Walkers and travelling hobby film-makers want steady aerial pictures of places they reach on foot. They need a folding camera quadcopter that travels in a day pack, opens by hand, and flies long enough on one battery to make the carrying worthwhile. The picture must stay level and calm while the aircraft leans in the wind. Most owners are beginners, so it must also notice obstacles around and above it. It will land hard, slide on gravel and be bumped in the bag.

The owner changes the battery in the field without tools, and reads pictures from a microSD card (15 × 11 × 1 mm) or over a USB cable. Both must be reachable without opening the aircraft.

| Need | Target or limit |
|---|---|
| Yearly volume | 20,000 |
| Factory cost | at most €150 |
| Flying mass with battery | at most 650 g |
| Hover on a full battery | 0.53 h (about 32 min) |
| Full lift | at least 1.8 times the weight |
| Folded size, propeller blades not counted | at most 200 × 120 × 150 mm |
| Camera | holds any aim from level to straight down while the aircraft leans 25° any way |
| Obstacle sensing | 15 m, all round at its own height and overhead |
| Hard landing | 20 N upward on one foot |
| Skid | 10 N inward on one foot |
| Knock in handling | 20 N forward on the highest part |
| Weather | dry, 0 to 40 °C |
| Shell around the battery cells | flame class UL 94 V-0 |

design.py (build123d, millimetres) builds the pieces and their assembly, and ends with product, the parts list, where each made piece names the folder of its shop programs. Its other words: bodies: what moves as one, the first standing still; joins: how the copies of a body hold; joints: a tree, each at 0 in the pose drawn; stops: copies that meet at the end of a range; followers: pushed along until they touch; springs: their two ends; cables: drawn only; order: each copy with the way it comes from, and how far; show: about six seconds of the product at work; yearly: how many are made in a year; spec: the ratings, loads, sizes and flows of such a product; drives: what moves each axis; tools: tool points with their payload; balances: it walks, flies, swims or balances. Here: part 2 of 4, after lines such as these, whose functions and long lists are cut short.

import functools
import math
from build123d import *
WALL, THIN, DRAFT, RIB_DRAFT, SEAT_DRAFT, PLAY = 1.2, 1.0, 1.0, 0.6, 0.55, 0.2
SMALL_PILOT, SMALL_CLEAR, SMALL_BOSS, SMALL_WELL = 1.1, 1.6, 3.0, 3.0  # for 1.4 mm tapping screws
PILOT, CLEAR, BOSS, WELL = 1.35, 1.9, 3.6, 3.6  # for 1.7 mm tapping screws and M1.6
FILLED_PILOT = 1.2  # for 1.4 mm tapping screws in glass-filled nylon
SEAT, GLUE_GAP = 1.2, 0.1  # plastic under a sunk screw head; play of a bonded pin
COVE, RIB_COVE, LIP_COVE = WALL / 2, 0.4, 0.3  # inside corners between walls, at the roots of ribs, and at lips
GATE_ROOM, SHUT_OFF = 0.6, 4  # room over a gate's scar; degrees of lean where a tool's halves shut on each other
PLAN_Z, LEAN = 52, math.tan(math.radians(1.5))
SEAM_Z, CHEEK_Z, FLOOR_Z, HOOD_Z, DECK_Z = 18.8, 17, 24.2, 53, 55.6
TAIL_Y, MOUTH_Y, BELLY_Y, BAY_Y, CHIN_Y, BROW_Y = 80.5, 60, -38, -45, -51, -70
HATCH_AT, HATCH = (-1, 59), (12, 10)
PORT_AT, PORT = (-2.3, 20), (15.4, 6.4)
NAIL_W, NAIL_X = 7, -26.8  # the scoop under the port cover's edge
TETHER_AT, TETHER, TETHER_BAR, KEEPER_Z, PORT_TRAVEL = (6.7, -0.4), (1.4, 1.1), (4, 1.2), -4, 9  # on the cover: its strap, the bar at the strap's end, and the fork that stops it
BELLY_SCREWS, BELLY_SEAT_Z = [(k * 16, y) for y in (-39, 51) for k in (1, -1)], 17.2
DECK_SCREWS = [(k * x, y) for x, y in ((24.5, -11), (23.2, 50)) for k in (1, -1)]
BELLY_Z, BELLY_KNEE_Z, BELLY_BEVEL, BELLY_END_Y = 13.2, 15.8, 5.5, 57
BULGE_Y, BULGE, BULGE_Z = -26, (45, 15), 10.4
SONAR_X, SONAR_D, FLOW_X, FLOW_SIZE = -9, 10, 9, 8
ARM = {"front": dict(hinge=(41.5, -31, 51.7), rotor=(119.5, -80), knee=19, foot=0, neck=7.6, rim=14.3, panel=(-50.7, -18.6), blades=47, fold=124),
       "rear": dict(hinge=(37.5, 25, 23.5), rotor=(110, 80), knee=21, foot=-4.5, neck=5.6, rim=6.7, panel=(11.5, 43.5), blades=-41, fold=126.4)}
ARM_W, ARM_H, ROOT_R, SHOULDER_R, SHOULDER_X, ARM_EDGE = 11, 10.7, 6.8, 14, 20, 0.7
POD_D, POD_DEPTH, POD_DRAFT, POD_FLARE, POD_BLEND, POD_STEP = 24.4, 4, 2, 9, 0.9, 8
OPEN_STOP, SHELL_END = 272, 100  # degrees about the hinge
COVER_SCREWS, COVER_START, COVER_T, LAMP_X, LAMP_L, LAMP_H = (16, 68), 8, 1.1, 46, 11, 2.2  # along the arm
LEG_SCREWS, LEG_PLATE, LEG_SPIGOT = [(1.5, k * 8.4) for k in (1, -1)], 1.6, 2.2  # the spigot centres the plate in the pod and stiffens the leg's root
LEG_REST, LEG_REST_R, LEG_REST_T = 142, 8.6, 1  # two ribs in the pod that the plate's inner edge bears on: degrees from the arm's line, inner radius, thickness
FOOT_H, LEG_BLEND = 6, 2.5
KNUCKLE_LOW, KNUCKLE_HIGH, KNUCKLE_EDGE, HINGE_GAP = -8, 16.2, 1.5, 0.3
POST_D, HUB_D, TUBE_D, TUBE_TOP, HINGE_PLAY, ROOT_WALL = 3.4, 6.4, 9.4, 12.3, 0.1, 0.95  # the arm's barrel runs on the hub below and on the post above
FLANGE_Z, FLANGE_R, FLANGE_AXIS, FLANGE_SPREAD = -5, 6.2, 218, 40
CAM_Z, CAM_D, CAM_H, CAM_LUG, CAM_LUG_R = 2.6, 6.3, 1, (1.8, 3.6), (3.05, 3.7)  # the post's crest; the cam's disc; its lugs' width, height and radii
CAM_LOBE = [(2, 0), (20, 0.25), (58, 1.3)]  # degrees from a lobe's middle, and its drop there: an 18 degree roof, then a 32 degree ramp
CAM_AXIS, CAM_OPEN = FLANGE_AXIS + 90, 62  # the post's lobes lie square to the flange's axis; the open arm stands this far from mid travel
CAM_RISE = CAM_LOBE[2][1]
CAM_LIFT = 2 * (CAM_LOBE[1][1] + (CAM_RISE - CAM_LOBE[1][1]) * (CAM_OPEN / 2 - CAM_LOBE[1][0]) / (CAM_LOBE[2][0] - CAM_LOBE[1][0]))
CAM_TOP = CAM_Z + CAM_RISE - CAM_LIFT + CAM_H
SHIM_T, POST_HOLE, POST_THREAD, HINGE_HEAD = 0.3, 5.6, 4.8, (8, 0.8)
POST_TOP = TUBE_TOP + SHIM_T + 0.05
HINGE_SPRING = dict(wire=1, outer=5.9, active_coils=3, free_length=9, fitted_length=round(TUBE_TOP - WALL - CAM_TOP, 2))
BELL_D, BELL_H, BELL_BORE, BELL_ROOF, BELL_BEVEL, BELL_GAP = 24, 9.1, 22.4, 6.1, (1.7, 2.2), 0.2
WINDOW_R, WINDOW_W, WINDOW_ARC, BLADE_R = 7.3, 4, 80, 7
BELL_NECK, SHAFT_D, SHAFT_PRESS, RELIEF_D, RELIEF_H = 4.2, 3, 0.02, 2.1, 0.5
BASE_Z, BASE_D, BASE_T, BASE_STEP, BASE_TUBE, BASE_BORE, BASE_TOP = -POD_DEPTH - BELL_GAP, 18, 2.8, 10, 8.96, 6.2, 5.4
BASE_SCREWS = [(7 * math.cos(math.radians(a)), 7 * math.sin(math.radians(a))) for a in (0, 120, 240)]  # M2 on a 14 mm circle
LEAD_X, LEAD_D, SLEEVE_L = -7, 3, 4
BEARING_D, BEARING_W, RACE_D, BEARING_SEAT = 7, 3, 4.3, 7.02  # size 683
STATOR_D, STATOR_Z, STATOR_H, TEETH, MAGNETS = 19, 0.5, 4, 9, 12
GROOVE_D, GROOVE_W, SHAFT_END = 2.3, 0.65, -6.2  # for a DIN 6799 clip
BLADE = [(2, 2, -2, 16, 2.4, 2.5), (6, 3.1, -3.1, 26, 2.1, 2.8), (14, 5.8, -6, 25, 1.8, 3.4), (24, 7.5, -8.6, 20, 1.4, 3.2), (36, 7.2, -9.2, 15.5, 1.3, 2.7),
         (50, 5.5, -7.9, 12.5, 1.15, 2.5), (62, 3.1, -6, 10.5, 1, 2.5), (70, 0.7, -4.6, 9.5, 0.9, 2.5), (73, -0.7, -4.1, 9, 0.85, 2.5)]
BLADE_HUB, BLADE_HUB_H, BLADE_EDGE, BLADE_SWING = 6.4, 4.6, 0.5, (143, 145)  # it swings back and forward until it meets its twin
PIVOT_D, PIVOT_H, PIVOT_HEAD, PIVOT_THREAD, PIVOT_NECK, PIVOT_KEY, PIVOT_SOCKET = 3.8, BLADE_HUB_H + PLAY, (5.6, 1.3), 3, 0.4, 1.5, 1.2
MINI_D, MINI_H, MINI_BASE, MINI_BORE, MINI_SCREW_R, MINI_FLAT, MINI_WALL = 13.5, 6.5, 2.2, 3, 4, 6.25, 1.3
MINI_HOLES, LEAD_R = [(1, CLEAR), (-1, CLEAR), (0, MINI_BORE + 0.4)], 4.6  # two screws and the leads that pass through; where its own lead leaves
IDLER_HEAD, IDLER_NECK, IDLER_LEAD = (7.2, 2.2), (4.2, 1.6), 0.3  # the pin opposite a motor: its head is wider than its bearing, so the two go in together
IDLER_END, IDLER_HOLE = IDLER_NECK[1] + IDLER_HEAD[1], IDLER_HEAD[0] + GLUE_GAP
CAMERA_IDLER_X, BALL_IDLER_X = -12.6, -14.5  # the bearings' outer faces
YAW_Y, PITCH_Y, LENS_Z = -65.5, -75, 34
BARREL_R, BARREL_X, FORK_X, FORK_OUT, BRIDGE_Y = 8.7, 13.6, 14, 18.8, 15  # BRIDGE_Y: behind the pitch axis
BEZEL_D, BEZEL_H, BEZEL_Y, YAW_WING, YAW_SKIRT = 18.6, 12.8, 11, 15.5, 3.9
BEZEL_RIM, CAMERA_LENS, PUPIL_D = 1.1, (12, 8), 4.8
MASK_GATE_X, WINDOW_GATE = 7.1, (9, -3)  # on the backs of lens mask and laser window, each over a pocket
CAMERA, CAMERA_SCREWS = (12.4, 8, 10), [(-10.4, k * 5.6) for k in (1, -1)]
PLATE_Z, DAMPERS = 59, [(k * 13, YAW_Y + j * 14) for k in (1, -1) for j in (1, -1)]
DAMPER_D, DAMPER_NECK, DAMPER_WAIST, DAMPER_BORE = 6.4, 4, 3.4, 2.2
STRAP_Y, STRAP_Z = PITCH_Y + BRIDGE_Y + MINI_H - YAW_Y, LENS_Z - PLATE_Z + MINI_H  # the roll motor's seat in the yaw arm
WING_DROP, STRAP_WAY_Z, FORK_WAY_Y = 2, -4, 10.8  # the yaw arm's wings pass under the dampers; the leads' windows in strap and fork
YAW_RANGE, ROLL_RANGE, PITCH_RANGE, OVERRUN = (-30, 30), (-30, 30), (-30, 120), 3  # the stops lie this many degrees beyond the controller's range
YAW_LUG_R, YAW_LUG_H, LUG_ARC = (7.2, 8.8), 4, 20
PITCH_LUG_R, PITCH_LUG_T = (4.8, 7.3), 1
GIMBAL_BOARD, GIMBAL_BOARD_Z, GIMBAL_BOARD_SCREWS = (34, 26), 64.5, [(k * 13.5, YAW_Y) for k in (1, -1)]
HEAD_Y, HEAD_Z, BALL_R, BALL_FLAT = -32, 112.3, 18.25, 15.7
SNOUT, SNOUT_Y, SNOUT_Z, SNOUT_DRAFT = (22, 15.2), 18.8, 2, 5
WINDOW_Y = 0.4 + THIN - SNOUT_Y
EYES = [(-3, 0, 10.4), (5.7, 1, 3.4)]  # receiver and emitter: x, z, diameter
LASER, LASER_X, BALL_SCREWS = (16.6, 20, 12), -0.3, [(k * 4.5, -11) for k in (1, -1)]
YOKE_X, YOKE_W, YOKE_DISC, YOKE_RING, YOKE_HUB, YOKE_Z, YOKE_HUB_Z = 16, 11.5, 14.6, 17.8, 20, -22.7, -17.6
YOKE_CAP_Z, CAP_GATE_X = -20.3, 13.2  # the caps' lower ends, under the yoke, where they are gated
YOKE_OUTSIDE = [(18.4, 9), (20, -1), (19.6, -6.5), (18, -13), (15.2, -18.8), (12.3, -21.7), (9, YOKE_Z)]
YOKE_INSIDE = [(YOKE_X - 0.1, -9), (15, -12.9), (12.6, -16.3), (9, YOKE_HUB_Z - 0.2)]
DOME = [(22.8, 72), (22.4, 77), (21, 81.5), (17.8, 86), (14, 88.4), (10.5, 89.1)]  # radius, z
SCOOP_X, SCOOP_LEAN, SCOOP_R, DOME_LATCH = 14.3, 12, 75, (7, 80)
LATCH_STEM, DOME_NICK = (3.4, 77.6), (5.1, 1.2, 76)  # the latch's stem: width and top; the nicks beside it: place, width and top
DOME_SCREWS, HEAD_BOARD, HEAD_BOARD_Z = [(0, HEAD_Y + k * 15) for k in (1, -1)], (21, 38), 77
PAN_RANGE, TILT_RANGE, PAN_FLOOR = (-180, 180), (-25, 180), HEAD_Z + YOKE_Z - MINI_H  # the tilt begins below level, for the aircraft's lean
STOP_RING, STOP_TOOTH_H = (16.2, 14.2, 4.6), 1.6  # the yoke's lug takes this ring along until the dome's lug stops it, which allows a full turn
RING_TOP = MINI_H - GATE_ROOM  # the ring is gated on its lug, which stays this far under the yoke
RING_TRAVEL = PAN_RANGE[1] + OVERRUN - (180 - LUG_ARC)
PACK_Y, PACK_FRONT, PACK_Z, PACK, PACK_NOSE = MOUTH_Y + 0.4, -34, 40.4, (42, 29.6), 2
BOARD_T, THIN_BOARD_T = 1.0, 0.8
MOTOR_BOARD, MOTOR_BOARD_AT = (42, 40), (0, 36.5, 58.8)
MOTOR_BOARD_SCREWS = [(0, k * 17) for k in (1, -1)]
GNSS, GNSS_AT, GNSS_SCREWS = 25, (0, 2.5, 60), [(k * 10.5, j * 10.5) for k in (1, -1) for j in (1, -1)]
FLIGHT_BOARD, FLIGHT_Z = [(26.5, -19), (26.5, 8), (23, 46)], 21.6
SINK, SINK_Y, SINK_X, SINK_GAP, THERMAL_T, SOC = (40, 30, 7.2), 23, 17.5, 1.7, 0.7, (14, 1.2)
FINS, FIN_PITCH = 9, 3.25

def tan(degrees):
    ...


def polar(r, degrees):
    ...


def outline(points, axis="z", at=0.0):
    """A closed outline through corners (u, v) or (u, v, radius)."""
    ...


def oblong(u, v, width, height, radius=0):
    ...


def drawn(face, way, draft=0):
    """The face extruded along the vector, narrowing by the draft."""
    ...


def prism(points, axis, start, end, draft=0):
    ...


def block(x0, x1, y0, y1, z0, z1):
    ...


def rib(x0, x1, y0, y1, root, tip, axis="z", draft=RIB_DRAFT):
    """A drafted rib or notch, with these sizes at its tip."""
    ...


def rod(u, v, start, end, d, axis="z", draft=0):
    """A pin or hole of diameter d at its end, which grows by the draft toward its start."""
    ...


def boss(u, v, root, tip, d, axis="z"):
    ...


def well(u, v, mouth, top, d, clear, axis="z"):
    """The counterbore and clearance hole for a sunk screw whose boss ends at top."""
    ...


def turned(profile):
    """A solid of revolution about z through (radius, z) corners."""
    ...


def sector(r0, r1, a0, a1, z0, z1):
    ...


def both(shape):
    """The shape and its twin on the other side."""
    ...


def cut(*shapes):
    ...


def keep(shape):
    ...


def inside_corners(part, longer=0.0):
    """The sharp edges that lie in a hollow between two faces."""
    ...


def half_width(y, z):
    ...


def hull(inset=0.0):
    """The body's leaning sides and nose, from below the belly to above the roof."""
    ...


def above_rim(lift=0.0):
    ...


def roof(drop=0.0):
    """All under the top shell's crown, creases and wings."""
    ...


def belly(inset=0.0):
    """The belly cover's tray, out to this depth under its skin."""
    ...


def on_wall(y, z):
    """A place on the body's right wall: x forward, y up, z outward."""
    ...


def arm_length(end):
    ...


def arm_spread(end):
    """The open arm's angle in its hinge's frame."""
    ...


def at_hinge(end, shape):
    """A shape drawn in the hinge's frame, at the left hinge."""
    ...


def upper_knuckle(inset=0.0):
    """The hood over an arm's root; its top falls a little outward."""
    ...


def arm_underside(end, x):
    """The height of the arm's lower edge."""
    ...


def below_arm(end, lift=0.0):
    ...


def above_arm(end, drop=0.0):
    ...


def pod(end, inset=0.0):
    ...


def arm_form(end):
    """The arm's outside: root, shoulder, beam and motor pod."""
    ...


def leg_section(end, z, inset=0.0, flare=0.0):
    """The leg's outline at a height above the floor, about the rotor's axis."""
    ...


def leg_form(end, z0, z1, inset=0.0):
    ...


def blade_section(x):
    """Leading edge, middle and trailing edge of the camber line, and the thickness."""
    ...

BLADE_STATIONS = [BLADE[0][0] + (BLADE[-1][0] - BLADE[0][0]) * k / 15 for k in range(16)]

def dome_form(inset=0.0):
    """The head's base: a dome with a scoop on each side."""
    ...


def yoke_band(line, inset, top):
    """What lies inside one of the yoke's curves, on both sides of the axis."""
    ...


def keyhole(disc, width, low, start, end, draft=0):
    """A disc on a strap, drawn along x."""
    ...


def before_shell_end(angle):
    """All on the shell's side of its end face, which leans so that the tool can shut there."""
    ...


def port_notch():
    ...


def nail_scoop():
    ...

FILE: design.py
def make_belly_cover():
    floor = BULGE_Z + WALL
    with BuildPart() as cover:
        add(belly())
        cut(belly(WALL))
        fillet(inside_corners(cover.part, 20), COVE)
        # screw wells, sensor seats, the heat sink's window, nail scoop and the fork for the port cover's strap
        add([boss(x, y, BELLY_Z + 0.6, BELLY_SEAT_Z, WELL + 2 * THIN) for x, y in BELLY_SCREWS])
        cut(*(h for x, y in BELLY_SCREWS for h in well(x, y, BELLY_Z - 1, BELLY_SEAT_Z, WELL, CLEAR)))
        add([rod(SONAR_X, BULGE_Y, floor - 0.5, floor + 2.8, SONAR_D + 2 * WALL), prism(oblong(FLOW_X, BULGE_Y, FLOW_SIZE + 2.5, FLOW_SIZE + 2.5, 1), "z", floor - 0.5, floor + 2.8)])
        cut(rod(SONAR_X, BULGE_Y, floor, floor + 4, SONAR_D + PLAY), prism(oblong(FLOW_X, BULGE_Y, FLOW_SIZE + PLAY, FLOW_SIZE + PLAY), "z", floor, floor + 4))
        cut(rod(SONAR_X, BULGE_Y, BULGE_Z - 1, floor + 1, SONAR_D - 1.6), rod(FLOW_X, BULGE_Y, BULGE_Z - 1, floor + 1, 5.4))
        with BuildSketch(Plane.XY.offset(BELLY_Z)):
            with Locations((0, SINK_Y)):
                RectangleRounded(FINS * FIN_PITCH + 1, SINK[1] + 3, 1.5)
        extrude(amount=WALL + 0.2, mode=Mode.SUBTRACT)
        add(block(NAIL_X - 1.2, NAIL_X + THIN, PORT_AT[0] - NAIL_W / 2 - THIN, PORT_AT[0] + NAIL_W / 2 + THIN, BELLY_Z, PORT_AT[1] - PORT[1] / 2) & belly(WALL / 2))
        cut(port_notch(), nail_scoop())
        x, y, z = (on_wall(*PORT_AT) * Pos(*TETHER_AT, KEEPER_Z)).position
        add(rib(x - THIN, x, y - 2.1, y + 2.1, BELLY_Z, FLIGHT_Z - BOARD_T - 0.3) & (belly(WALL / 2) + block(-30, 0, -20, 20, SEAM_Z, FLIGHT_Z)))
        cut(block(x - 1.2, x + 0.2, y - TETHER[0] / 2 - PLAY, y + TETHER[0] / 2 + PLAY, z - TETHER[1] / 2 - PLAY, FLIGHT_Z))
    return cover.part


def hinge_cap(end):
    """The upper knuckle on its wall panel, for the left side."""
    level = ARM[end]["hinge"][2] + ARM_H + HINGE_GAP
    y0, y1 = ARM[end]["panel"][0] + 0.1, ARM[end]["panel"][1] - 0.1
    at = lambda y, depth: Vector(half_width(y, level) - depth, y, level)
    lip, back, middle = WALL + 0.1, WALL + THIN + 0.1, (y0 + y1) / 2
    rear = [at(y1, 0), at(y1, lip), at(y1 + 1.6, lip), at(y1 + 1.6, back), at(y1 - 1.2, back), at(y1 - 1.4, WALL)]
    front = [at(y0 + 1.4, WALL), at(y0 + 1.2, back), at(y0 - 1.6, back), at(y0 - 1.6, lip), at(y0, lip), at(y0, 0)]
    edges = [Edge.make_three_point_arc(front[-1], at(middle, 0), rear[0]), Edge.make_three_point_arc(rear[-1], at(middle, WALL), front[0])]
    edges += [Edge.make_line(a, b) for run in (rear, front) for a, b in zip(run, run[1:])]
    with BuildPart() as cap:
        section = Face(Wire(edges))
        steps = [section.vertices().sort_by_distance(p)[0] for p in (rear[1], rear[-1], front[0], front[-2])]  # the lips' roots
        add(Solid.extrude(section.fillet_2d(LIP_COVE, steps), Vector(LEAN, 0, 1) * (72 - level)))
        cut(above_rim(-0.05))
        add(at_hinge(end, upper_knuckle()) - hull(WALL / 2))
        cut(at_hinge(end, upper_knuckle(WALL)) - hull(WALL + 0.1))
    return cap.part


def make_left_front_cap():
    return hinge_cap("front")


def make_right_front_cap():
    return mirror(hinge_cap("front"), Plane.YZ)


def make_left_rear_cap():
    return hinge_cap("rear")


def make_right_rear_cap():
    return mirror(hinge_cap("rear"), Plane.YZ)


def make_side_hatch():
    with BuildPart() as hatch:
        with BuildSketch():
            RectangleRounded(HATCH[0] - 0.3, HATCH[1] - 0.3, 1.1)
        extrude(amount=-WALL / 2)
        with BuildSketch():
            RectangleRounded(HATCH[0] - 2.1, HATCH[1] - 2.1, 0.8)
        extrude(amount=-WALL - 0.1)
        with BuildSketch(Plane.XY.offset(-WALL - 0.1)):  # snap bead
            RectangleRounded(HATCH[0] - 1.2, HATCH[1] - 1.2, 1.4)
        extrude(amount=-1, taper=30)
        with BuildSketch(Plane.XY.offset(-3)):
            RectangleRounded(HATCH[0] - 4.2, HATCH[1] - 4.2, 0.8)
        extrude(amount=2, mode=Mode.SUBTRACT)
        with Locations((0, -2)):
            Hole(0.5, 3)
    return hatch.part


def make_port_cover():
    with BuildPart() as cover:
        with BuildSketch():
            Rectangle(PORT[0] - 0.2, PORT[1] - 0.2)
        extrude(amount=-WALL - 0.3)
        with BuildSketch(Plane.XY.offset(-WALL - 0.3)):  # snap bead
            with Locations((0, 0.6)):
                RectangleRounded(PORT[0] + 1, PORT[1] - 2.4, 0.8)
        extrude(amount=-0.6, taper=25)
        with BuildSketch(Plane.XY.offset(-0.9)):  # room for the USB socket and the card's end
            Rectangle(11.8, PORT[1])
        extrude(amount=-1.4, mode=Mode.SUBTRACT)
        # pulled out by a nail under its lower edge, it swings aside on this strap
        end = KEEPER_Z - PORT_TRAVEL
        add([prism(oblong(*TETHER_AT, *TETHER), "z", -WALL, end), prism(oblong(*TETHER_AT, TETHER_BAR[0], TETHER[1]), "z", end, end - TETHER_BAR[1])])
    return cover.part


def make_deck():
    top = DECK_Z + WALL
    seats = [(x + MOTOR_BOARD_AT[0], y + MOTOR_BOARD_AT[1], MOTOR_BOARD_AT[2]) for x, y in MOTOR_BOARD_SCREWS] + [(x + GNSS_AT[0], y + GNSS_AT[1], GNSS_AT[2]) for x, y in GNSS_SCREWS]
    with BuildPart() as deck:
        with BuildSketch(Plane.XY.offset(DECK_Z)):
            with Locations((0, (PACK_FRONT + MOUTH_Y) / 2)):
                RectangleRounded(PACK[0] - 0.4, MOUTH_Y - PACK_FRONT - 2, 3)
            for x, y in DECK_SCREWS[::2]:
                with Locations((0, y)):
                    RectangleRounded(2 * x + 2.8, 5, 1.4)
            with Locations((0, -21)):
                RectangleRounded(26, 14, 3, mode=Mode.SUBTRACT)
            with Locations((0, MOTOR_BOARD_AT[1])):
                RectangleRounded(24, 22, 3, mode=Mode.SUBTRACT)
        extrude(amount=WALL)
        add([boss(x, y, top - 0.5, z, SMALL_BOSS + 0.4) for x, y, z in seats])
        cut(*(rod(x, y, DECK_Z - 1, z, SMALL_PILOT) for x, y, z in seats), *(rod(x, y, DECK_Z - 1, top + 1, SMALL_CLEAR) for x, y in DECK_SCREWS))
    return deck.part


def sink_section():
    """Across the heat sink, from the board's face down: two feet, a base over the processor, and fins."""
    half, foot, base = SINK[0] / 2, SINK_X - 2.5, SINK_GAP + 1.3
    fins = [(x + i * 0.5, z) for x in (((FINS - 1) / 2 - k) * FIN_PITCH for k in range(FINS)) for i, z in ((1.2, base), (1, SINK[2]), (-1, SINK[2]), (-1.2, base))]
    return [(-half, 0), (-foot, 0), (-foot + 0.6, SINK_GAP), (foot - 0.6, SINK_GAP), (foot, 0), (half, 0), (half, base), *fins, (-half, base)]


def make_heat_sink():
    with BuildPart() as sink:
        add(prism(sink_section(), "y", -SINK[1] / 2, SINK[1] / 2))
        with Locations((SINK_X, 0, SINK[2]), (-SINK_X, 0, SINK[2])):
            Hole(SMALL_CLEAR / 2)
    return sink.part


# ---------------------------------------------------------------- arms, legs and hinges

def cam_angle(end):
    """The hinge cam's lugs, in the arm: at mid travel they lie along the post's lobes."""
    return CAM_AXIS - arm_spread(end) - CAM_OPEN


def cover_seat(end, x):
    return arm_underside(end, x) + 2.4


def lamp_place(end):
    slope = arm_underside(end, LAMP_X) - arm_underside(end, LAMP_X + 1)
    return Pos(LAMP_X, 0, arm_underside(end, LAMP_X)) * Rot(0, math.degrees(math.atan(slope)), 0)


def pod_step(gap):
    """The piece of a pod's rim that belongs to the leg; z = 0 under the pod."""
    return prism([(POD_STEP + gap, -1), (POD_STEP + gap, LEG_PLATE, 0.8), (20, LEG_PLATE), (20, -1)], "y", -20, 20)


def shoulder_pocket():
    return prism([(6.9, -6.3, 0.7), (9.5, -9.5, 0.7), (15.8, -6.3, 0.7)], "z", -1, ARM_H - 3, RIB_DRAFT)


@functools.cache
def arm(end):
    """An arm that folds toward +y: a channel open below, between the hinge barrel and the motor pod."""
    a, length, half = ARM[end], arm_length(end), ARM_W / 2 - WALL
    floor, stop, low = a["rim"] - POD_DEPTH, OPEN_STOP - arm_spread(end), a["foot"] - 1
    with BuildPart() as part:
        add(arm_form(end))
        # wire channel, shoulder pocket, and the hinge barrel with its webs
        grow = -low * tan(DRAFT)
        channel = prism(oblong(length / 2, 0, length, 2 * (half + grow)), "z", low, ARM_H, DRAFT).fuse(rod(0, 0, -1, ARM_H, 2 * (ROOT_R - ROOT_WALL - ARM_H * tan(DRAFT)), draft=DRAFT))
        tail = sector(3, ROOT_R + 0.5, SHELL_END - 2, stop - 0.5, -1, ARM_H) - before_shell_end(SHELL_END)
        room = channel.fuse(tail).cut(above_arm(end, WALL), pod(end) & block(0, 200, -20, 20, floor - WALL, 30), boss(0, 0, ARM_H, -1, TUBE_D))
        cut(room, shoulder_pocket())
        add([Rot(0, 0, stop) * rib(TUBE_D / 2 - 0.5, ROOT_R - 0.3, 0.1, 1.5, ARM_H - 0.5, 0), rib(TUBE_D / 2 - 0.5, COVER_SCREWS[0], -0.4, 0.4, ARM_H - 0.5, 4.8)])
        add(rib(TUBE_D / 2 - 0.5, COVER_SCREWS[0] - 3.2, -0.5, 0.5, ARM_H - 0.5, COVER_T + 2 * PLAY))  # ties the barrel's foot to the beam
        add(boss(0, 0, ARM_H - 0.5, TUBE_TOP, TUBE_D))
        cut(rod(0, 0, -1, TUBE_TOP - WALL, HUB_D + HINGE_PLAY - 2 * (TUBE_TOP - WALL - CAM_Z) * tan(SEAT_DRAFT), draft=SEAT_DRAFT), rod(0, 0, 0, TUBE_TOP + 1, POST_D + HINGE_PLAY))
        cut(turned([(0, -1), (HUB_D / 2 + 1.35, -1), (0, HUB_D / 2 + 0.35)]) & rod(0, 0, -0.01, 1, TUBE_D))
        top, half_way = CAM_TOP + CAM_LUG[1] + CAM_LIFT + 0.3, (CAM_LUG[0] + HINGE_PLAY) / 2
        cut(Rot(0, 0, cam_angle(end)) * rib(-ROOT_R, ROOT_R, -half_way, half_way, -1, top) & boss(0, 0, -1, top, 2 * CAM_LUG_R[1] + HINGE_PLAY))  # keyways for the cam's lugs
        # motor pod: a cup above the floor and a room below it
        cut(rod(length, 0, a["rim"] + 1, floor, POD_D - 2 * WALL - 0.2, draft=DRAFT), pod(end, WALL) & block(0, 200, -20, 20, low, floor - WALL))
        cut(Pos(length, 0, a["foot"]) * pod_step(0))
        fillet([e for e in inside_corners(part.part, 12) if (e @ 0.5).Z < TUBE_TOP - WALL - 0.1], COVE)  # all but the spring's seat
        add([boss(length + x, y, floor - 0.5, a["foot"] + 2.4, SMALL_BOSS) for x, y in LEG_SCREWS])
        add([rib(length + x - 0.5, length + x + 0.5, y, y * 1.38, floor - 0.5, a["foot"] + 3) for x, y in LEG_SCREWS])
        add([Pos(length) * Rot(0, 0, k * LEG_REST) * rib(LEG_REST_R, POD_D / 2 - WALL / 2, -LEG_REST_T / 2, LEG_REST_T / 2, floor - 0.5, a["foot"] + LEG_PLATE) for k in (1, -1)])
        cut(*(rod(length + x, y, low, a["foot"] + 6, FILLED_PILOT) for x, y in LEG_SCREWS))
        cut(*(rod(length + x, y, floor - WALL - 0.1, floor + 1, d) for x, y, d in [(0, 0, 7.5), (LEAD_X, 0, LEAD_D + 1), *((x, y, 2.2) for x, y in BASE_SCREWS)]))
        add([boss(x, 0, ARM_H, cover_seat(end, x), SMALL_BOSS) - above_arm(end, WALL / 2) for x in COVER_SCREWS])
        cut(*(rod(x, 0, cover_seat(end, x), cover_seat(end, x) + 3.5, FILLED_PILOT) for x in COVER_SCREWS))
        cut(lamp_place(end) * block(-LAMP_L / 2 - 0.1, LAMP_L / 2 + 0.1, -8, 8, -1, LAMP_H))
        # the pad that faces the body when the arm is folded
        if end == "front":
            add(Pos(length) * Rot(0, 0, 118) * prism(oblong(POD_D / 2 + 0.25, 0, 1.4, 7, 0.5), "z", 0, 8.5, DRAFT))
        else:
            add(prism(oblong(60, ARM_W / 2 - 0.1, 7, 1.4, 0.5), "z", -4, 6.5, DRAFT) - below_arm(end))
    return part.part


def make_left_front_arm():
    return arm("front")


def make_right_front_arm():
    return mirror(arm("front"), Plane.XZ)


def make_right_rear_arm():
    return arm("rear")


def make_left_rear_arm():
    return mirror(arm("rear"), Plane.XZ)


def arm_cover(end):
    length = arm_length(end)
    with BuildPart() as cover:
        with BuildSketch(Plane.XY.offset(-8)):
            with Locations((COVER_START, 0)):
                Rectangle(length - POD_D / 2 + 0.6 - COVER_START, ARM_W - 2 * WALL - 0.2, align=(Align.MIN, Align.CENTER))
        extrude(amount=12)
        keep(below_arm(end, COVER_T))
        add([rod(x, 0, arm_underside(end, x) + 0.5, cover_seat(end, x), SMALL_WELL + 1.8) for x in COVER_SCREWS])
        cut(below_arm(end))
        cut(*(h for x in COVER_SCREWS for h in well(x, 0, -7, cover_seat(end, x), SMALL_WELL, SMALL_CLEAR)))
        cut(lamp_place(end) * prism(oblong(0, 0, LAMP_L - 1.8, 5.2, 1), "z", -1, 2))
    return cover.part


def make_front_arm_cover():
    return arm_cover("front")


def make_rear_arm_cover():
    return arm_cover("rear")


def make_lamp_lens():
    with BuildPart() as lens:
        with BuildSketch():
            Rectangle(LAMP_L, ARM_W)
        extrude(amount=LAMP_H)
        with BuildSketch():  # the arm cover passes under it
            Rectangle(LAMP_L, ARM_W - 2 * WALL)
            RectangleRounded(LAMP_L - 2, 5, 0.9, mode=Mode.SUBTRACT)
        extrude(amount=COVER_T, mode=Mode.SUBTRACT)
        with BuildSketch(Plane.XY.offset(LAMP_H)):  # room for the lamp
            RectangleRounded(LAMP_L - 4, 3, 0.5)
        extrude(amount=-THIN, mode=Mode.SUBTRACT)
    return lens.part


def leg(end):
    """A hollow leg on the plate that closes the pod; z = 0 is the floor."""
    top = ARM[end]["hinge"][2] + ARM[end]["foot"]
    rim = POD_D + 2 * (ARM[end]["rim"] - ARM[end]["foot"] - LEG_PLATE / 2) * tan(POD_DRAFT)
    with BuildPart() as part:
        with BuildSketch(Plane.XY.offset(top)):
            Circle(rim / 2 - WALL - 0.15)
        extrude(amount=LEG_PLATE)
        add(rod(0, 0, top, top + LEG_PLATE, rim) & (Pos(0, 0, top) * pod_step(0.1)))
        add(boss(0, 0, top + 1, top + LEG_SPIGOT, rim - 2 * (WALL + PLAY)) & rib(-3.8, 7.5, -20, 20, top, top + 3))
        add(leg_form(end, FOOT_H, top - LEG_BLEND))
        add(Solid.make_loft([leg_section(end, top - LEG_BLEND * (1 - k / 4) ** 1.5, flare=LEG_BLEND * (k / 4) ** 3 * 0.8) for k in range(5)]))
        add([rod(x, y, top + 1, top + 2.4, SMALL_WELL + 1.8) for x, y in LEG_SCREWS])
        cut(leg_form(end, FOOT_H - 1, top + LEG_SPIGOT + 0.5, THIN))
        cut(*(h for x, y in LEG_SCREWS for h in well(x, y, top - 0.1, top + 2.4, SMALL_WELL, SMALL_CLEAR)))
    return part.part


def make_front_leg():
    return leg("front")


def make_rear_leg():
    return leg("rear")


def foot(end):
    with BuildPart() as part:
        add(leg_form(end, 0, FOOT_H))
        chamfer(part.edges().group_by(Axis.Z)[0], 0.4)
        add(leg_form(end, FOOT_H, FOOT_H + 4, THIN - PLAY / 2))  # the plug is 0.2 tight and widens upward like the leg
        centre = [leg_section(end, z).bounding_box().center() for z in (FOOT_H + 5, 2.5)]
        cut(Solid.make_cone(1.4, 1.1, (centre[1] - centre[0]).length, Plane(centre[0], z_dir=centre[1] - centre[0])))
    return part.part


def make_front_foot():
    return foot("front")


def make_rear_foot():
    return foot("rear")


def face_cam(back, crest, d):
    """A round hub with two lobes along x, whose flanks are helical."""
    way = math.copysign(1, crest - back)
    wedge = lambda half, z: outline([polar(r, k * half) for r, k in ((1, 1), (1, -1), (8, -1), (8, 1))], "z", z)
    lobe = Solid.make_loft([wedge(half, crest - way * drop) for half, drop in CAM_LOBE], ruled=True)
    return block(-9, 9, -9, 9, back, crest - way * CAM_RISE).fuse(lobe, lobe.rotate(Axis.Z, 180)) & rod(0, 0, -9, 9, d)

def make_hinge_post():
    holes = [polar(FLANGE_R, k * FLANGE_SPREAD) for k in (1, -1)]
    with BuildPart() as post:
        with BuildSketch(Plane.XY.offset(FLANGE_Z)):
            Circle(HUB_D / 2 + 0.4)
            for hole in holes:
                SlotCenterPoint((hole[0] / 2, hole[1] / 2), hole, 3.8)
            with Locations(*holes):
                Circle(CLEAR / 2, mode=Mode.SUBTRACT)
        extrude(amount=-1)
        add([Rot(0, 0, CAM_AXIS - FLANGE_AXIS) * face_cam(FLANGE_Z, CAM_Z, HUB_D), rod(0, 0, 0, POST_TOP, POST_D)])
        chamfer(post.edges().sort_by(Axis.Z)[-1], 0.2)
        cut(rod(0, 0, FLANGE_Z - 2, -1.6, 3.2, draft=DRAFT), rod(0, 0, POST_TOP, POST_TOP - POST_HOLE, 1.6), rod(0, 0, POST_TOP, POST_TOP - POST_THREAD, 2))
    return post.part


def make_hinge_cam():
    low = CAM_TOP - CAM_H
    with BuildPart() as cam:
        add(face_cam(CAM_TOP, low - CAM_RISE, CAM_D))
        with BuildSketch(Plane.XY.offset(low)):
            Circle(CAM_LUG_R[1])
            Rectangle(TUBE_D, CAM_LUG[0], mode=Mode.INTERSECT)
        extrude(amount=CAM_H + CAM_LUG[1])
        cut(rod(0, 0, CAM_TOP, TUBE_TOP, 2 * CAM_LUG_R[0]), rod(0, 0, 0, TUBE_TOP, POST_D + HINGE_PLAY))
    return cam.part


def ring(outer, inner, height):
    with BuildPart() as part:
        Cylinder(outer / 2, height, align=(Align.CENTER, Align.CENTER, Align.MIN))
        Hole(inner / 2)
    return part.part


def coil(spring):
    return ring(spring["outer"], spring["outer"] - 2 * spring["wire"], spring["fitted_length"])


def make_hinge_spring():
    return coil(HINGE_SPRING)


# ---------------------------------------------------------------- rotors

def make_motor_base():
    flange, low, high = BASE_Z + BASE_T, BASE_Z + BEARING_W, BASE_TOP - BEARING_W
    seat, bore, tube = BEARING_SEAT / 2, BASE_BORE / 2, BASE_TUBE / 2
    with BuildPart() as base:
        with BuildSketch(Plane.XZ):
            Polygon((seat + 0.2, BASE_Z), (BASE_D / 2, BASE_Z), (BASE_D / 2, flange), (BASE_STEP / 2, flange), (BASE_STEP / 2, STATOR_Z), (tube, STATOR_Z),
                    (tube, BASE_TOP - 0.2), (tube - 0.2, BASE_TOP), (seat + 0.2, BASE_TOP), (seat, BASE_TOP - 0.2), (seat, high), (bore, high), (bore, low), (seat, low), (seat, BASE_Z + 0.2), align=None)
        revolve(axis=Axis.Z)
        with Locations(*((x, y, flange) for x, y in BASE_SCREWS)):
            Hole(1, BASE_T)
        with Locations((LEAD_X, 0, flange)):
            Hole(LEAD_D / 2, BASE_T)
    return base.part


def make_motor_bell():
    r, bore = BELL_D / 2, (SHAFT_D - SHAFT_PRESS) / 2
    with BuildPart() as bell:
        with BuildSketch(Plane.XZ):
            Polygon((BELL_BORE / 2, 0), (r, 0), (r, BELL_H - BELL_BEVEL[1]), (r - BELL_BEVEL[0], BELL_H), (bore, BELL_H), (bore, BASE_TOP), (BELL_NECK / 2, BASE_TOP),
                    (BELL_NECK / 2, BELL_ROOF), (BELL_BORE / 2, BELL_ROOF), align=None)
        revolve(axis=Axis.Z)
        with BuildSketch(Plane.XY.offset(BELL_H)):
            for middle in (90, 270):
                SlotArc(Edge.make_three_point_arc(*(polar(WINDOW_R, middle + k * WINDOW_ARC / 2) for k in (-1, 0, 1))), WINDOW_W)
        extrude(amount=BELL_ROOF - BELL_H, mode=Mode.SUBTRACT)
        with Locations((0, 0, BELL_H)), PolarLocations(BLADE_R, 2):
            CounterBoreHole(1, RELIEF_D / 2, RELIEF_H, BELL_H - BELL_ROOF)
    return bell.part


def make_motor_shaft():
    r, groove = SHAFT_D / 2, BASE_Z - SHIM_T
    with BuildPart() as shaft:
        with BuildSketch(Plane.XZ):
            Polygon((0, SHAFT_END), (r - 0.3, SHAFT_END), (r, SHAFT_END + 0.3), (r, groove - GROOVE_W), (GROOVE_D / 2, groove - GROOVE_W), (GROOVE_D / 2, groove), (r, groove),
                    (r, BELL_H - 0.3), (r - 0.3, BELL_H), (0, BELL_H), align=None)
        revolve(axis=Axis.Z)
    return shaft.part


def make_stator_core():
    with BuildPart() as core:
        with BuildSketch(Plane.XY.offset(STATOR_Z)):
            Circle(STATOR_D / 2)
            Circle(STATOR_D / 2 - 0.7, mode=Mode.SUBTRACT)
            with PolarLocations(STATOR_D / 2, TEETH, 180 / TEETH):
                Rectangle(3, 1.4, mode=Mode.SUBTRACT)
            with PolarLocations(7, TEETH):
                Rectangle(4.2, 1.6)
            Circle(BASE_TUBE / 2 + 0.9)
            Circle(BASE_TUBE / 2 + 0.02, mode=Mode.SUBTRACT)
        extrude(amount=STATOR_H)
    return core.part


def make_stator_winding():
    with BuildPart() as winding:
        turn = prism(oblong(0, STATOR_Z + STATOR_H / 2, 3.6, STATOR_H + 2.2, 1.4), "x", 5.6, 8.5) - block(5, 9, -0.8, 0.8, STATOR_Z, STATOR_Z + STATOR_H)
        with PolarLocations(0, TEETH):
            add(turn)
        add(Pos(0, 0, STATOR_Z - 1.3) * ring(15.6, 12.4, 0.7))
    return winding.part


def make_magnet_ring():
    with BuildPart() as magnets:
        with BuildSketch():
            Circle(BELL_BORE / 2 - 0.02)
            Circle(STATOR_D / 2 + 0.25, mode=Mode.SUBTRACT)
            with PolarLocations(STATOR_D / 2 + 0.5, MAGNETS):
                Rectangle(1.4, 0.6, mode=Mode.SUBTRACT)
        extrude(amount=STATOR_H + 2 * STATOR_Z)
    return magnets.part


@functools.cache
def blade():
    """A blade for a rotor that turns anticlockwise, seen from above."""
    sections = []
    for x in BLADE_STATIONS:
        lead, middle, trail, thick = blade_section(x)
        edge, half = Vector(0, 0, BLADE_EDGE / 2 + (thick - BLADE[-1][4]) / 7), Vector(0, 0, thick / 2)
        sections.append(Wire([Edge.make_three_point_arc(lead + edge, middle + half, trail + edge), Edge.make_line(trail + edge, trail - edge),
                              Edge.make_three_point_arc(trail - edge, middle - half, lead - edge), Edge.make_line(lead - edge, lead + edge)]))
    with BuildPart() as part:
        add(Solid.make_loft(sections))
        Cylinder(BLADE_HUB / 2, BLADE_HUB_H, rotation=(0, 0, 180), align=(Align.CENTER, Align.CENTER, Align.MIN))
        Hole(PIVOT_D / 2 + 0.1)
    return part.part


def make_ccw_blade():
    return blade()


def make_cw_blade():
    return mirror(blade(), Plane.XZ)


def make_blade_screw():
    head, top = PIVOT_HEAD[0] / 2, PIVOT_H + PIVOT_HEAD[1]
    with BuildPart() as screw:
        with BuildSketch(Plane.XZ):
            Polygon((0, -PIVOT_THREAD), (0.8, -PIVOT_THREAD), (1, 0.2 - PIVOT_THREAD), (1, -PIVOT_NECK), (0.87, -PIVOT_NECK), (0.87, 0), (PIVOT_D / 2, 0), (PIVOT_D / 2, PIVOT_H), (head, PIVOT_H), (head, top - 0.3), (head - 0.3, top), (0, top), align=None)
        revolve(axis=Axis.Z)
        with BuildSketch(Plane.XY.offset(top)):
            RegularPolygon(PIVOT_KEY / 2, 6, major_radius=False)
        extrude(amount=-PIVOT_SOCKET, mode=Mode.SUBTRACT)
    return screw.part


# ---------------------------------------------------------------- gimbal

def make_mini_stator():
    with BuildPart() as stator:
        add(turned([(MINI_BORE / 2, 0), (MINI_D / 2, 0), (MINI_D / 2, MINI_BASE), (5.3, MINI_BASE), (5.3, 4.1), (2.25, 4.1), (2.25, 0.8), (MINI_BORE / 2, 0.8)]))
        with PolarLocations(MINI_SCREW_R, 2):
            Cylinder(0.8, 2 * 2.4, mode=Mode.SUBTRACT)
    return stator.part


def make_mini_rotor():
    with BuildPart() as rotor:
        add(turned([(MINI_BORE / 2, 0.8), (2.2, 0.8), (2.2, 4.2), (5.5, 4.2), (5.5, MINI_BASE + 0.2), (MINI_D / 2, MINI_BASE + 0.2), (MINI_D / 2, MINI_H), (MINI_BORE / 2, MINI_H)]))
        cut(block(-7, 7, MINI_FLAT, 8, 0, 7), *(rod(k * MINI_SCREW_R, 0, 4, MINI_H, 1.6) for k in (1, -1)))
    return rotor.part


def rotor_seat(start, end):
    """The keyed bore along x that takes a small motor's rotor."""
    return rod(0, 0, start, end, MINI_D + GLUE_GAP, "x") - block(start - 1, end + 1, MINI_FLAT + GLUE_GAP / 2, 9, -7, 7)


def make_idler_pin():
    """A stub axle for a 683 bearing; z = 0 on the shoulder that bears on the inner ring."""
    r, neck, head = SHAFT_D / 2, IDLER_NECK[0] / 2, IDLER_HEAD[0] / 2
    with BuildPart() as pin:
        with BuildSketch(Plane.XZ):
            Polygon((0, -IDLER_END), (head, -IDLER_END), (head, -IDLER_NECK[1]), (neck, -IDLER_NECK[1]), (neck, 0), (r, 0), (r, BEARING_W), (0, BEARING_W), align=None)
        revolve(axis=Axis.Z)
        circles = pin.edges().filter_by(GeomType.CIRCLE)
        chamfer([*circles.group_by(SortBy.RADIUS)[-1], circles.sort_by(Axis.Z)[-1]], IDLER_LEAD)
    return pin.part


def lug(radii, middle, low, high):
    """A stop beside a small motor."""
    return sector(*radii, middle - LUG_ARC / 2, middle + LUG_ARC / 2, low, high)


def make_gimbal_plate():
    with BuildPart() as plate:
        with BuildSketch():
            RectangleRounded(2 * DAMPERS[0][0] + 8, 2 * (DAMPERS[0][1] - YAW_Y) + 8, 4)
            with Locations(*((x, y - YAW_Y) for x, y in DAMPERS)):
                Circle(DAMPER_NECK / 2, mode=Mode.SUBTRACT)
            with PolarLocations(MINI_SCREW_R, 2):
                Circle(CLEAR / 2, mode=Mode.SUBTRACT)
            with Locations((0, LEAD_R)):
                Circle(1.2, mode=Mode.SUBTRACT)
            Circle(MINI_BORE / 2 + 0.3, mode=Mode.SUBTRACT)
        extrude(amount=WALL)
        add([boss(x, y - YAW_Y, WALL, GIMBAL_BOARD_Z - PLATE_Z, SMALL_BOSS + 0.4) for x, y in GIMBAL_BOARD_SCREWS])
        add([lug(YAW_LUG_R, -90 + angle + math.copysign(OVERRUN + LUG_ARC, angle), -YAW_LUG_H, 0.5) for angle in YAW_RANGE])
        cut(*(rod(x, y - YAW_Y, -1, 9, FILLED_PILOT) for x, y in GIMBAL_BOARD_SCREWS))
    return plate.part


def make_damper():
    """A spool of 30 Shore A with a thin waist: four carry the gimbal at 70 Hz, half the rotors' speed in hover."""
    gap, neck, bead = PLATE_Z - HOOD_Z - WALL, DAMPER_NECK / 2, DAMPER_NECK / 2 + 0.8
    half = [(DAMPER_BORE / 2, -WALL - 1), (neck + 0.2, -WALL - 1), (bead, -WALL - 0.3), (bead, -WALL), (neck, -WALL), (neck, 0), (DAMPER_D / 2, 0), (DAMPER_D / 2, 0.7), (DAMPER_WAIST / 2, 0.7, 0.5)]
    with BuildPart() as damper:
        add(turned(half + [(r, gap - z, *radius) for r, z, *radius in half[::-1]]))
    return damper.part


def strap_holes():
    # through the yaw arm's strap: the roll motor's holes and the leads' window
    front, back = STRAP_Y - 0.5, STRAP_Y + MINI_WALL + 1
    return [*(rod(k * MINI_SCREW_R, STRAP_Z, front, back, d, "y") for k, d in MINI_HOLES), rod(0, STRAP_Z + LEAD_R, front, back, 2.4, "y"), prism(oblong(0, STRAP_WAY_Z, 4.4, 3.2, 1.2), "y", front, back)]


def make_yaw_arm():
    """z = 0 on the yaw rotor's face."""
    front, roll_z, r = STRAP_Y, STRAP_Z, MINI_D / 2 + 0.5
    back, face = front + MINI_WALL, lambda z: (front + 0.025 + (roll_z - z) * tan(SEAT_DRAFT), z)
    with BuildPart() as yaw:
        with BuildSketch(Plane.XZ.offset(-back)):
            with Locations((0, roll_z)):
                Circle(r)
            wing = [(r, roll_z), (YAW_WING, -8), (YAW_WING - 1.5, -WING_DROP), (r + 0.2, -WING_DROP), (r, 0)]
            Polygon(*wing, *((-x, z) for x, z in wing[::-1]), align=None)
        extrude(amount=2)
        cut(prism([face(1), face(-30), (0, -30), (0, 1)], "x", -20, 20))
        with BuildSketch(Plane.XY.offset(-YAW_SKIRT)):
            Circle(r + 2)
            Rectangle(2 * r, front + 0.8, align=(Align.CENTER, Align.MIN))
        extrude(amount=YAW_SKIRT, taper=DRAFT)
        with BuildSketch(Plane.XY.offset(-YAW_SKIRT)):
            Circle(r + 2 - WALL)
            Rectangle(2 * (r - WALL), face(-YAW_SKIRT)[0], align=(Align.CENTER, Align.MIN))
        extrude(amount=YAW_SKIRT - MINI_WALL, taper=DRAFT, mode=Mode.SUBTRACT)
        add(lug(YAW_LUG_R, -90, -0.5, YAW_LUG_H))
        cut(*(rod(k * MINI_SCREW_R, 0, -3, 1, d) for k, d in MINI_HOLES), *strap_holes())
    return yaw.part


def fork_outline(inset, x):
    """The side view of a round housing of the roll arm."""
    r, back, high = BARREL_R - inset, BRIDGE_Y - inset, MINI_D / 2 + 0.5 - inset
    a, b = (Vector(x, *polar(r, k * 84)) for k in (1, -1))
    corners = [b, Vector(x, back, -high), Vector(x, back, high), a]
    return Face(Wire([Edge.make_three_point_arc(a, (x, -r, 0), b), *(Edge.make_line(p, q) for p, q in zip(corners, corners[1:]))]))


def make_roll_arm():
    """The origin lies where the roll and pitch axes meet."""
    with BuildPart() as roll:
        housing = drawn(fork_outline(0, FORK_X - 0.3), Vector(FORK_OUT - FORK_X + 0.3, 0, 0), DRAFT)
        room = [drawn(fork_outline(THIN, FORK_OUT), Vector(-0.9, 0, 0)), drawn(fork_outline(1.5, FORK_OUT), Vector(FORK_X + MINI_WALL - FORK_OUT, 0, 0), DRAFT)]
        add(both(housing.cut(*room)))
        add(block(0.3 - FORK_X, FORK_X - 0.3, BRIDGE_Y - MINI_WALL, BRIDGE_Y, -MINI_D / 2 - 0.5, MINI_D / 2 + 0.5))
        cut(prism(oblong(0, 0, 2 * (FORK_X + 0.025 + 10 * tan(SEAT_DRAFT)), 24), "y", -10, BRIDGE_Y - MINI_WALL, SEAT_DRAFT))
        add(rod(0, 0, -FORK_X - 1, CAMERA_IDLER_X - IDLER_END, IDLER_HOLE + 2 * THIN, "x", DRAFT))
        # the rib that the camera's front half meets at both ends of its travel
        low, (tip_y, tip_z) = polar(BARREL_R, PITCH_RANGE[1] + OVERRUN - 90)[1], polar(PITCH_LUG_R[1], 90 + PITCH_RANGE[0] - OVERRUN)
        add(prism([(tip_y * low / tip_z, low), (BRIDGE_Y - 0.5, low), (BRIDGE_Y - 0.5, tip_z), (tip_y, tip_z)], "x", -FORK_X - 0.5, PITCH_LUG_T - BARREL_X - PLAY))
        cut(rod(0, 0, -FORK_OUT, -FORK_X, IDLER_HOLE, "x"))
        cut(*(rod(0, k * MINI_SCREW_R, BRIDGE_Y - 2, BRIDGE_Y + 1, d, "y") for k, d in MINI_HOLES))
        cut(*(rod(0, k * MINI_SCREW_R, FORK_X - 1, FORK_OUT, d, "x") for k, d in MINI_HOLES))
        cut(rod(LEAD_R, 0, FORK_X - 1, FORK_OUT, 2.4, "x"), prism(oblong(FORK_WAY_Y, 0, 3.2, 5, 0.8), "x", FORK_X - 1, FORK_X + 2))  # ways for the leads
    return roll.part


def make_roll_cover():
    with BuildPart() as cover:
        extrude(fork_outline(THIN + PLAY / 2, 0), amount=0.9, dir=(1, 0, 0))
    return cover.part


def bezel(inset, start, end, draft=0, size=(BEZEL_D, BEZEL_H)):
    """A round with two flats, drawn along y."""
    r, z = size[0] / 2 - inset, size[1] / 2 - inset
    x = math.sqrt(r * r - z * z)
    a, b, c, d = (Vector(i * x, start, j * z) for i, j in ((1, 1), (1, -1), (-1, -1), (-1, 1)))
    edges = [Edge.make_three_point_arc(a, (r, start, 0), b), Edge.make_line(b, c), Edge.make_three_point_arc(c, (-r, start, 0), d), Edge.make_line(d, a)]
    return drawn(Face(Wire(edges)), Vector(0, end - start, 0), draft)


def idler_seat(x, mouth):
    """The bore of an idler bearing whose outer face lies at x, with a lead-in at its mouth and a shoulder for the outer ring."""
    r, floor = (BEARING_D + GLUE_GAP) / 2, x + BEARING_W
    profile = [(0, mouth - 0.2), (r + IDLER_LEAD + 0.2, mouth - 0.2), (r, mouth + IDLER_LEAD), (r, floor), (2.8, floor), (2.8, floor + 1.2), (0, floor + 1.2)]
    return Rot(0, 90, 0) * turned(profile)


def well_slots():
    """They open the camera's screw wells into the room for the stop rib, and take off the thin edge beside them."""
    slots = [rib(-BARREL_X, x, z - 1.3, z + 1.3, BARREL_R + 1, SEAT, "y") for x, z in CAMERA_SCREWS]
    return slots + [rib(-BARREL_X, x + 1.1, z, math.copysign(BARREL_R, z), BARREL_R + 1, SEAT + 2, "y") for x, z in CAMERA_SCREWS]


def camera_half(way):
    """The front (-1) or rear (1) half of the camera's barrel."""
    inner, shoulder, idler = BARREL_R - WALL, FORK_X - MINI_H, CAMERA_IDLER_X
    with BuildPart() as half:
        add(rod(0, 0, -15, 15, 2 * BARREL_R, "x"))
        keep(prism(oblong(0, 0, 2 * BARREL_X, 24), "y", 0, way * 12, RIB_DRAFT))
        if way < 0:
            add(bezel(-0.2, 0, -BEZEL_Y, DRAFT) - rod(0, 0, -15, 15, 2 * inner + 1, "x"))
        # room for the camera, seats of motor and idler, screw bosses
        middle = prism(oblong((idler + BEARING_W + shoulder) / 2, 0, shoulder - idler - BEARING_W - 2.1, 20), "y", 0, way * 9, RIB_DRAFT)
        cut(middle & rod(0, 0, -15, 15, 2 * inner, "x"))
        cut(rotor_seat(shoulder, FORK_X - MINI_BASE - 0.4), rod(0, 0, FORK_X - MINI_BASE - 0.4, 15, MINI_D + 0.7, "x"), rod(0, 0, shoulder - 2, shoulder, 10, "x"), idler_seat(idler, -BARREL_X))
        if way < 0:
            cut(bezel(BEZEL_RIM, -BEZEL_Y - 1, 1.1 - BEZEL_Y), prism(oblong(0, 0, CAMERA[0] + 0.3, CAMERA[2] + 0.3, 0.5), "y", 0, -CAMERA[1] / 2, RIB_DRAFT))
            cut(prism(oblong(0, 0, CAMERA[0], CAMERA[2], 2.5), "y", 0, 2.4 - BEZEL_Y, DRAFT), bezel(-PLAY / 2, 0, -BEZEL_Y, size=CAMERA_LENS))
            cut(*(rod(x, z, 0, -3.6, SMALL_PILOT, "y") for x, z in CAMERA_SCREWS))
            cut(prism(oblong(MASK_GATE_X - 0.6, 0, 3, 2, 0.6), "y", -BEZEL_Y, 1.1 + GATE_ROOM - BEZEL_Y))
        else:
            add([rib(x - 0.5, x + 0.5, -5, 5, BARREL_R, CAMERA[1] / 2, "y") & rod(0, 0, -15, 15, 2 * inner + 1, "x") for x in (-4, 2)])
            cut(rib(-FORK_X, PITCH_LUG_T - BARREL_X, -10, 10, BARREL_R + 1, -1, "y") - rod(0, 0, -15, 0, 2 * PITCH_LUG_R[0], "x"))  # room for the stop rib
            cut(*(h for x, z in CAMERA_SCREWS for h in well(x, z, BARREL_R + 1, 0, SMALL_WELL - 0.1, SMALL_CLEAR, "y")), *well_slots())
    return half.part


def make_camera_front():
    return camera_half(-1)


def make_camera_back():
    return camera_half(1)


def make_camera_module():
    with BuildPart() as module:
        Box(*CAMERA)
        add(bezel(0, 0, 0.6 - BEZEL_Y, size=CAMERA_LENS))
        cut(rod(0, 0, 1.2 - BEZEL_Y, -BEZEL_Y, PUPIL_D, "y"))
    return module.part


def make_lens_mask():
    with BuildPart() as mask:
        add(bezel(BEZEL_RIM + PLAY / 2, 0, -THIN))
        cut(bezel(-GLUE_GAP / 2, 1, -2, size=CAMERA_LENS))
    return mask.part


def make_front_lens():
    with BuildPart() as lens:
        add(turned([(0, 0), (PUPIL_D / 2, 0), (PUPIL_D / 2, 0.3), (1, 0.8, 2), (0, 0.8)]))
    return lens.part


# ---------------------------------------------------------------- laser head

def dome_notches():
    """For the roof's two latches, with a nick on each side of them."""
    spans = [(0, *DOME_LATCH), *((k * DOME_NICK[0], *DOME_NICK[1:]) for k in (1, -1))]
    return [notch for y, width, top in spans for notch in both(block(SCOOP_X - 3.5, 20, HEAD_Y + y - width / 2, HEAD_Y + y + width / 2, 70, top))]


def make_dome():
    floor, bore = PAN_FLOOR, STOP_RING[0] + 2 * PLAY
    with BuildPart() as dome:
        add(dome_form())
        fillet([e for e in dome.edges() if e.geom_type == GeomType.BSPLINE and abs(e.center().X) > 5], 1.8)
        cut(dome_form(WALL + 0.2).fuse(dome_form(WALL + 0.2).moved(Pos(0, 0, -1)) & block(-30, 30, -70, 0, 60, 72.5)))
        # well of the pan motor and screw bosses
        add(rod(0, HEAD_Y, DOME[-1][1] - 0.5, floor - MINI_WALL, bore + 2 * THIN, draft=DRAFT))
        add([rod(x, y, 90, HEAD_BOARD_Z + THIN_BOARD_T, BOSS, draft=DRAFT) & dome_form(WALL / 2) for x, y in DOME_SCREWS])
        cut(rod(0, HEAD_Y, 91, floor, bore, draft=DRAFT), *(rod(x, y, 70, HEAD_BOARD_Z + 5.5, PILOT) for x, y in DOME_SCREWS))
        add(Pos(0, HEAD_Y) * lug((STOP_RING[1] / 2, bore / 2 + 0.5), 90, floor - 0.5, floor + STOP_TOOTH_H))
        cut(*(rod(x, HEAD_Y + y, floor - 2, floor + 1, d) for x, y, d in ((MINI_SCREW_R, 0, CLEAR), (-MINI_SCREW_R, 0, CLEAR), (0, 0, MINI_BORE + 0.4), (0, LEAD_R, 2.4))))
        cut(*dome_notches())
        cut(roof().moved(Pos(0, 0, 0.05)))
    return dome.part


def stop_gap():
    """In the stop ring's lower edge, for the dome's lug."""
    reach = RING_TRAVEL + LUG_ARC / 2
    return sector(STOP_RING[1] / 2 - 1, STOP_RING[0] / 2 + 1, 90 - reach, 90 + reach, -1, STOP_TOOTH_H + PLAY)


def make_stop_ring():
    outer, inner, height = STOP_RING
    with BuildPart() as stop:
        add(turned([(inner / 2, 0), (outer / 2, 0), (outer / 2 - 0.05, height), (inner / 2 - 0.05, height)]))
        add(lug((inner / 2 - 0.05, outer / 2 - 0.05), -90, height, RING_TOP))
        cut(stop_gap())
    return stop.part


def yoke_cap_form(gap):
    return keyhole(YOKE_DISC - 1.9 - 2 * gap, YOKE_W - 2.2 - 2 * gap, YOKE_CAP_Z + gap, 9, 22) - yoke_band(YOKE_OUTSIDE, THIN + 0.08, 15)


def yoke_gap(play):
    return prism(oblong(0, 0, 2 * (YOKE_X + play + 12 * tan(SEAT_DRAFT)), 30), "z", 12, -9.2, SEAT_DRAFT)


def yoke_channel():
    seat = prism([(0, 9), (YOKE_X + MINI_WALL, 9), (YOKE_X + MINI_WALL, -7), (YOKE_X + THIN - 0.1, -9.5), (0, -9.5)], "y", -9, 9)
    return keyhole(YOKE_DISC - 3, YOKE_W - 3.9, YOKE_CAP_Z, 22, 6, 0.5).cut(yoke_band(YOKE_INSIDE, -THIN, 15), seat)


def yoke_holes():
    """The holes for the tilt motor, and for the idler's pin."""
    return [rod(0, -LEAD_R, YOKE_X - 1, 22, 2.4, "x"), *(rod(k * MINI_SCREW_R, 0, YOKE_X - 1, 22, d, "x") for k, d in MINI_HOLES)], [rod(0, 0, -22, -YOKE_X + 1, IDLER_HOLE, "x")]


def make_yoke():
    """The origin lies in the middle of the ball."""
    floor = YOKE_Z + MINI_WALL
    with BuildPart() as yoke:
        add(both(keyhole(YOKE_DISC + 0.3, YOKE_W + 0.3, YOKE_Z - 1, 7, 22, DRAFT)))
        keep(yoke_band(YOKE_OUTSIDE, 0, 12))
        cut(yoke_band(YOKE_INSIDE, 0, 15))
        collar = turned([(0, 0), (YOKE_RING / 2, 0), (YOKE_RING / 2, 2.2, 0.9), (0, 2.2)])
        add(both(Pos(YOKE_X - 0.2) * Rot(0, 90, 0) * collar))
        cut(yoke_gap(0.025))
        add(rod(0, 0, YOKE_Z, YOKE_HUB_Z, YOKE_HUB, draft=DRAFT))
        cut(rod(0, 0, YOKE_HUB_Z + 1, floor, YOKE_HUB - 2 * WALL - 0.2, draft=DRAFT))
        add(lug((STOP_RING[1] / 2, STOP_RING[0] / 2 - 0.1), 90, YOKE_Z - STOP_TOOTH_H, YOKE_Z + 0.5))
        # wire channels under the caps
        cut(*both(yoke_cap_form(0)), *both(yoke_channel()))
        cut(*both(block(CAP_GATE_X - 1.2, 22, -1.3, 1.3, YOKE_CAP_Z - GATE_ROOM, YOKE_CAP_Z + 0.5)))  # room for the scar of the cap's gate
        add(rod(0, 0, -YOKE_X - 1, BALL_IDLER_X - IDLER_END, IDLER_HOLE + 2 * THIN, "x"))
        cut(*(hole for holes in yoke_holes() for hole in holes))
        cut(*(rod(0, k * MINI_SCREW_R, YOKE_Z - 1, floor + 1, d) for k, d in MINI_HOLES))
    return yoke.part


def make_yoke_cap():
    with BuildPart() as cap:
        add(yoke_cap_form(PLAY / 2))
        keep(yoke_band(YOKE_OUTSIDE, 0, 12))
    return cap.part


def laser_room():
    more = 0.1 - 2 * WINDOW_Y * tan(SEAT_DRAFT)
    return prism(oblong(LASER_X, SNOUT_Z, LASER[0] + more, LASER[2] + more, 1.7), "y", 0, WINDOW_Y - 0.1, SEAT_DRAFT)


def ball_half(way):
    """The front (-1) or rear (1) half of the head's ball."""
    shoulder, idler = YOKE_X - MINI_H, BALL_IDLER_X
    flats = lambda inset: prism(oblong(0, 0, 2 * (BALL_FLAT - inset), 40), "y", 0, way * 20, RIB_DRAFT)
    sphere = lambda inset: Rot(90, 0, 0) * Rot(0, 0, 90) * Solid.make_sphere(BALL_R - inset)
    with BuildPart() as half:
        add(sphere(0) & flats(0))
        if way < 0:
            more = 2 * (SNOUT_Y - 8) * tan(SNOUT_DRAFT)
            add(prism(oblong(0, SNOUT_Z, SNOUT[0] + more, SNOUT[1] + more, 3.4 + more / 2), "y", -8, -SNOUT_Y, SNOUT_DRAFT))
            fillet([e for e in half.edges() if (e @ 0.5).Y < -BALL_R / 2 and abs((e @ 0.5).length - BALL_R) < 0.01 and abs((e @ 0.5).X) < BALL_FLAT - 1], 1.5)
        cut(sphere(WALL) & flats(WALL))
        # seats of motor, idler and laser, screw bosses
        inside = [rib(shoulder - 1.05, shoulder - 0.15, -17, 17, way * 18, 0, "y"), rib(shoulder + 1.7, shoulder + 2.7, -17, 17, way * 18, 0, "y")]
        inside += [rib(-BALL_FLAT + 0.5, idler + BEARING_W + 0.9, -BEARING_D / 2 - 1, BEARING_D / 2 + 1, way * 18, 0, "y") - rib(idler + 0.3, idler + BEARING_W - 0.3, -2.6, 2.6, 0, way * 18, "y")]
        inside += [boss(x, z, way * 18, 0, SMALL_BOSS if way < 0 else SMALL_WELL + 2, "y") for x, z in BALL_SCREWS]
        if way < 0:
            inside += [rib(-3.5, -2.5, SNOUT_Z + k * (LASER[2] / 2 - 0.2), SNOUT_Z + k * 20, -18, -2, "y") for k in (1, -1)]
        else:
            inside += [rib(-3.5, -2.5, -4, 18, 18, WINDOW_Y + LASER[1], "y")]
        for feature in inside:
            add(feature & sphere(WALL / 2) & flats(WALL / 2))
        fillet([e for e in inside_corners(half.part, 15) if abs((e @ 0.5).length - BALL_R + WALL) < 0.01 and e.center().X > idler + BEARING_W + 2], RIB_COVE)
        cut(rotor_seat(shoulder, YOKE_X - MINI_BASE - 0.4), rod(0, 0, YOKE_X - MINI_BASE - 0.4, 20, MINI_D + 0.7, "x"), rod(0, 0, shoulder - 2, shoulder, 10, "x"), idler_seat(idler, -BALL_FLAT))
        if way < 0:
            cut(prism(oblong(0, SNOUT_Z, SNOUT[0] - 2 * THIN, SNOUT[1] - 2 * THIN, 2.4), "y", -20, WINDOW_Y), laser_room())
            cut(*(rod(x, z, 0, -4.5, SMALL_PILOT, "y") for x, z in BALL_SCREWS))
            cut(prism(oblong(WINDOW_GATE[0] - 0.7, SNOUT_Z + WINDOW_GATE[1], 3, 2, 0.6), "y", -SNOUT_Y, WINDOW_Y + GATE_ROOM))
        else:
            cut(*(h for x, z in BALL_SCREWS for h in well(x, z, BALL_R, 0, SMALL_WELL, SMALL_CLEAR, "y")))
    return half.part


def make_ball_front():
    return ball_half(-1)


def make_ball_back():
    return ball_half(1)


def make_laser_window():
    with BuildPart() as window:
        with BuildSketch():
            RectangleRounded(SNOUT[0] - 2 * THIN - PLAY, SNOUT[1] - 2 * THIN - PLAY, 2.3)
            for x, z, d in EYES:
                with Locations((x, z)):
                    Circle(d / 2, mode=Mode.SUBTRACT)
        extrude(amount=THIN)
    return window.part


def make_laser_module():
    with BuildPart() as module:
        with BuildSketch():
            with Locations((LASER_X, 0)):
                RectangleRounded(LASER[0], LASER[2], 1.5)
        extrude(amount=-LASER[1])
        for x, z, d in EYES:
            add(Pos(x, z) * turned([(0, 0), (d / 2 - 0.1, 0), (d / 2 - 0.1, 0.3), (d / 4, 0.9, d / 4), (0, 0.9)]))
    return module.part
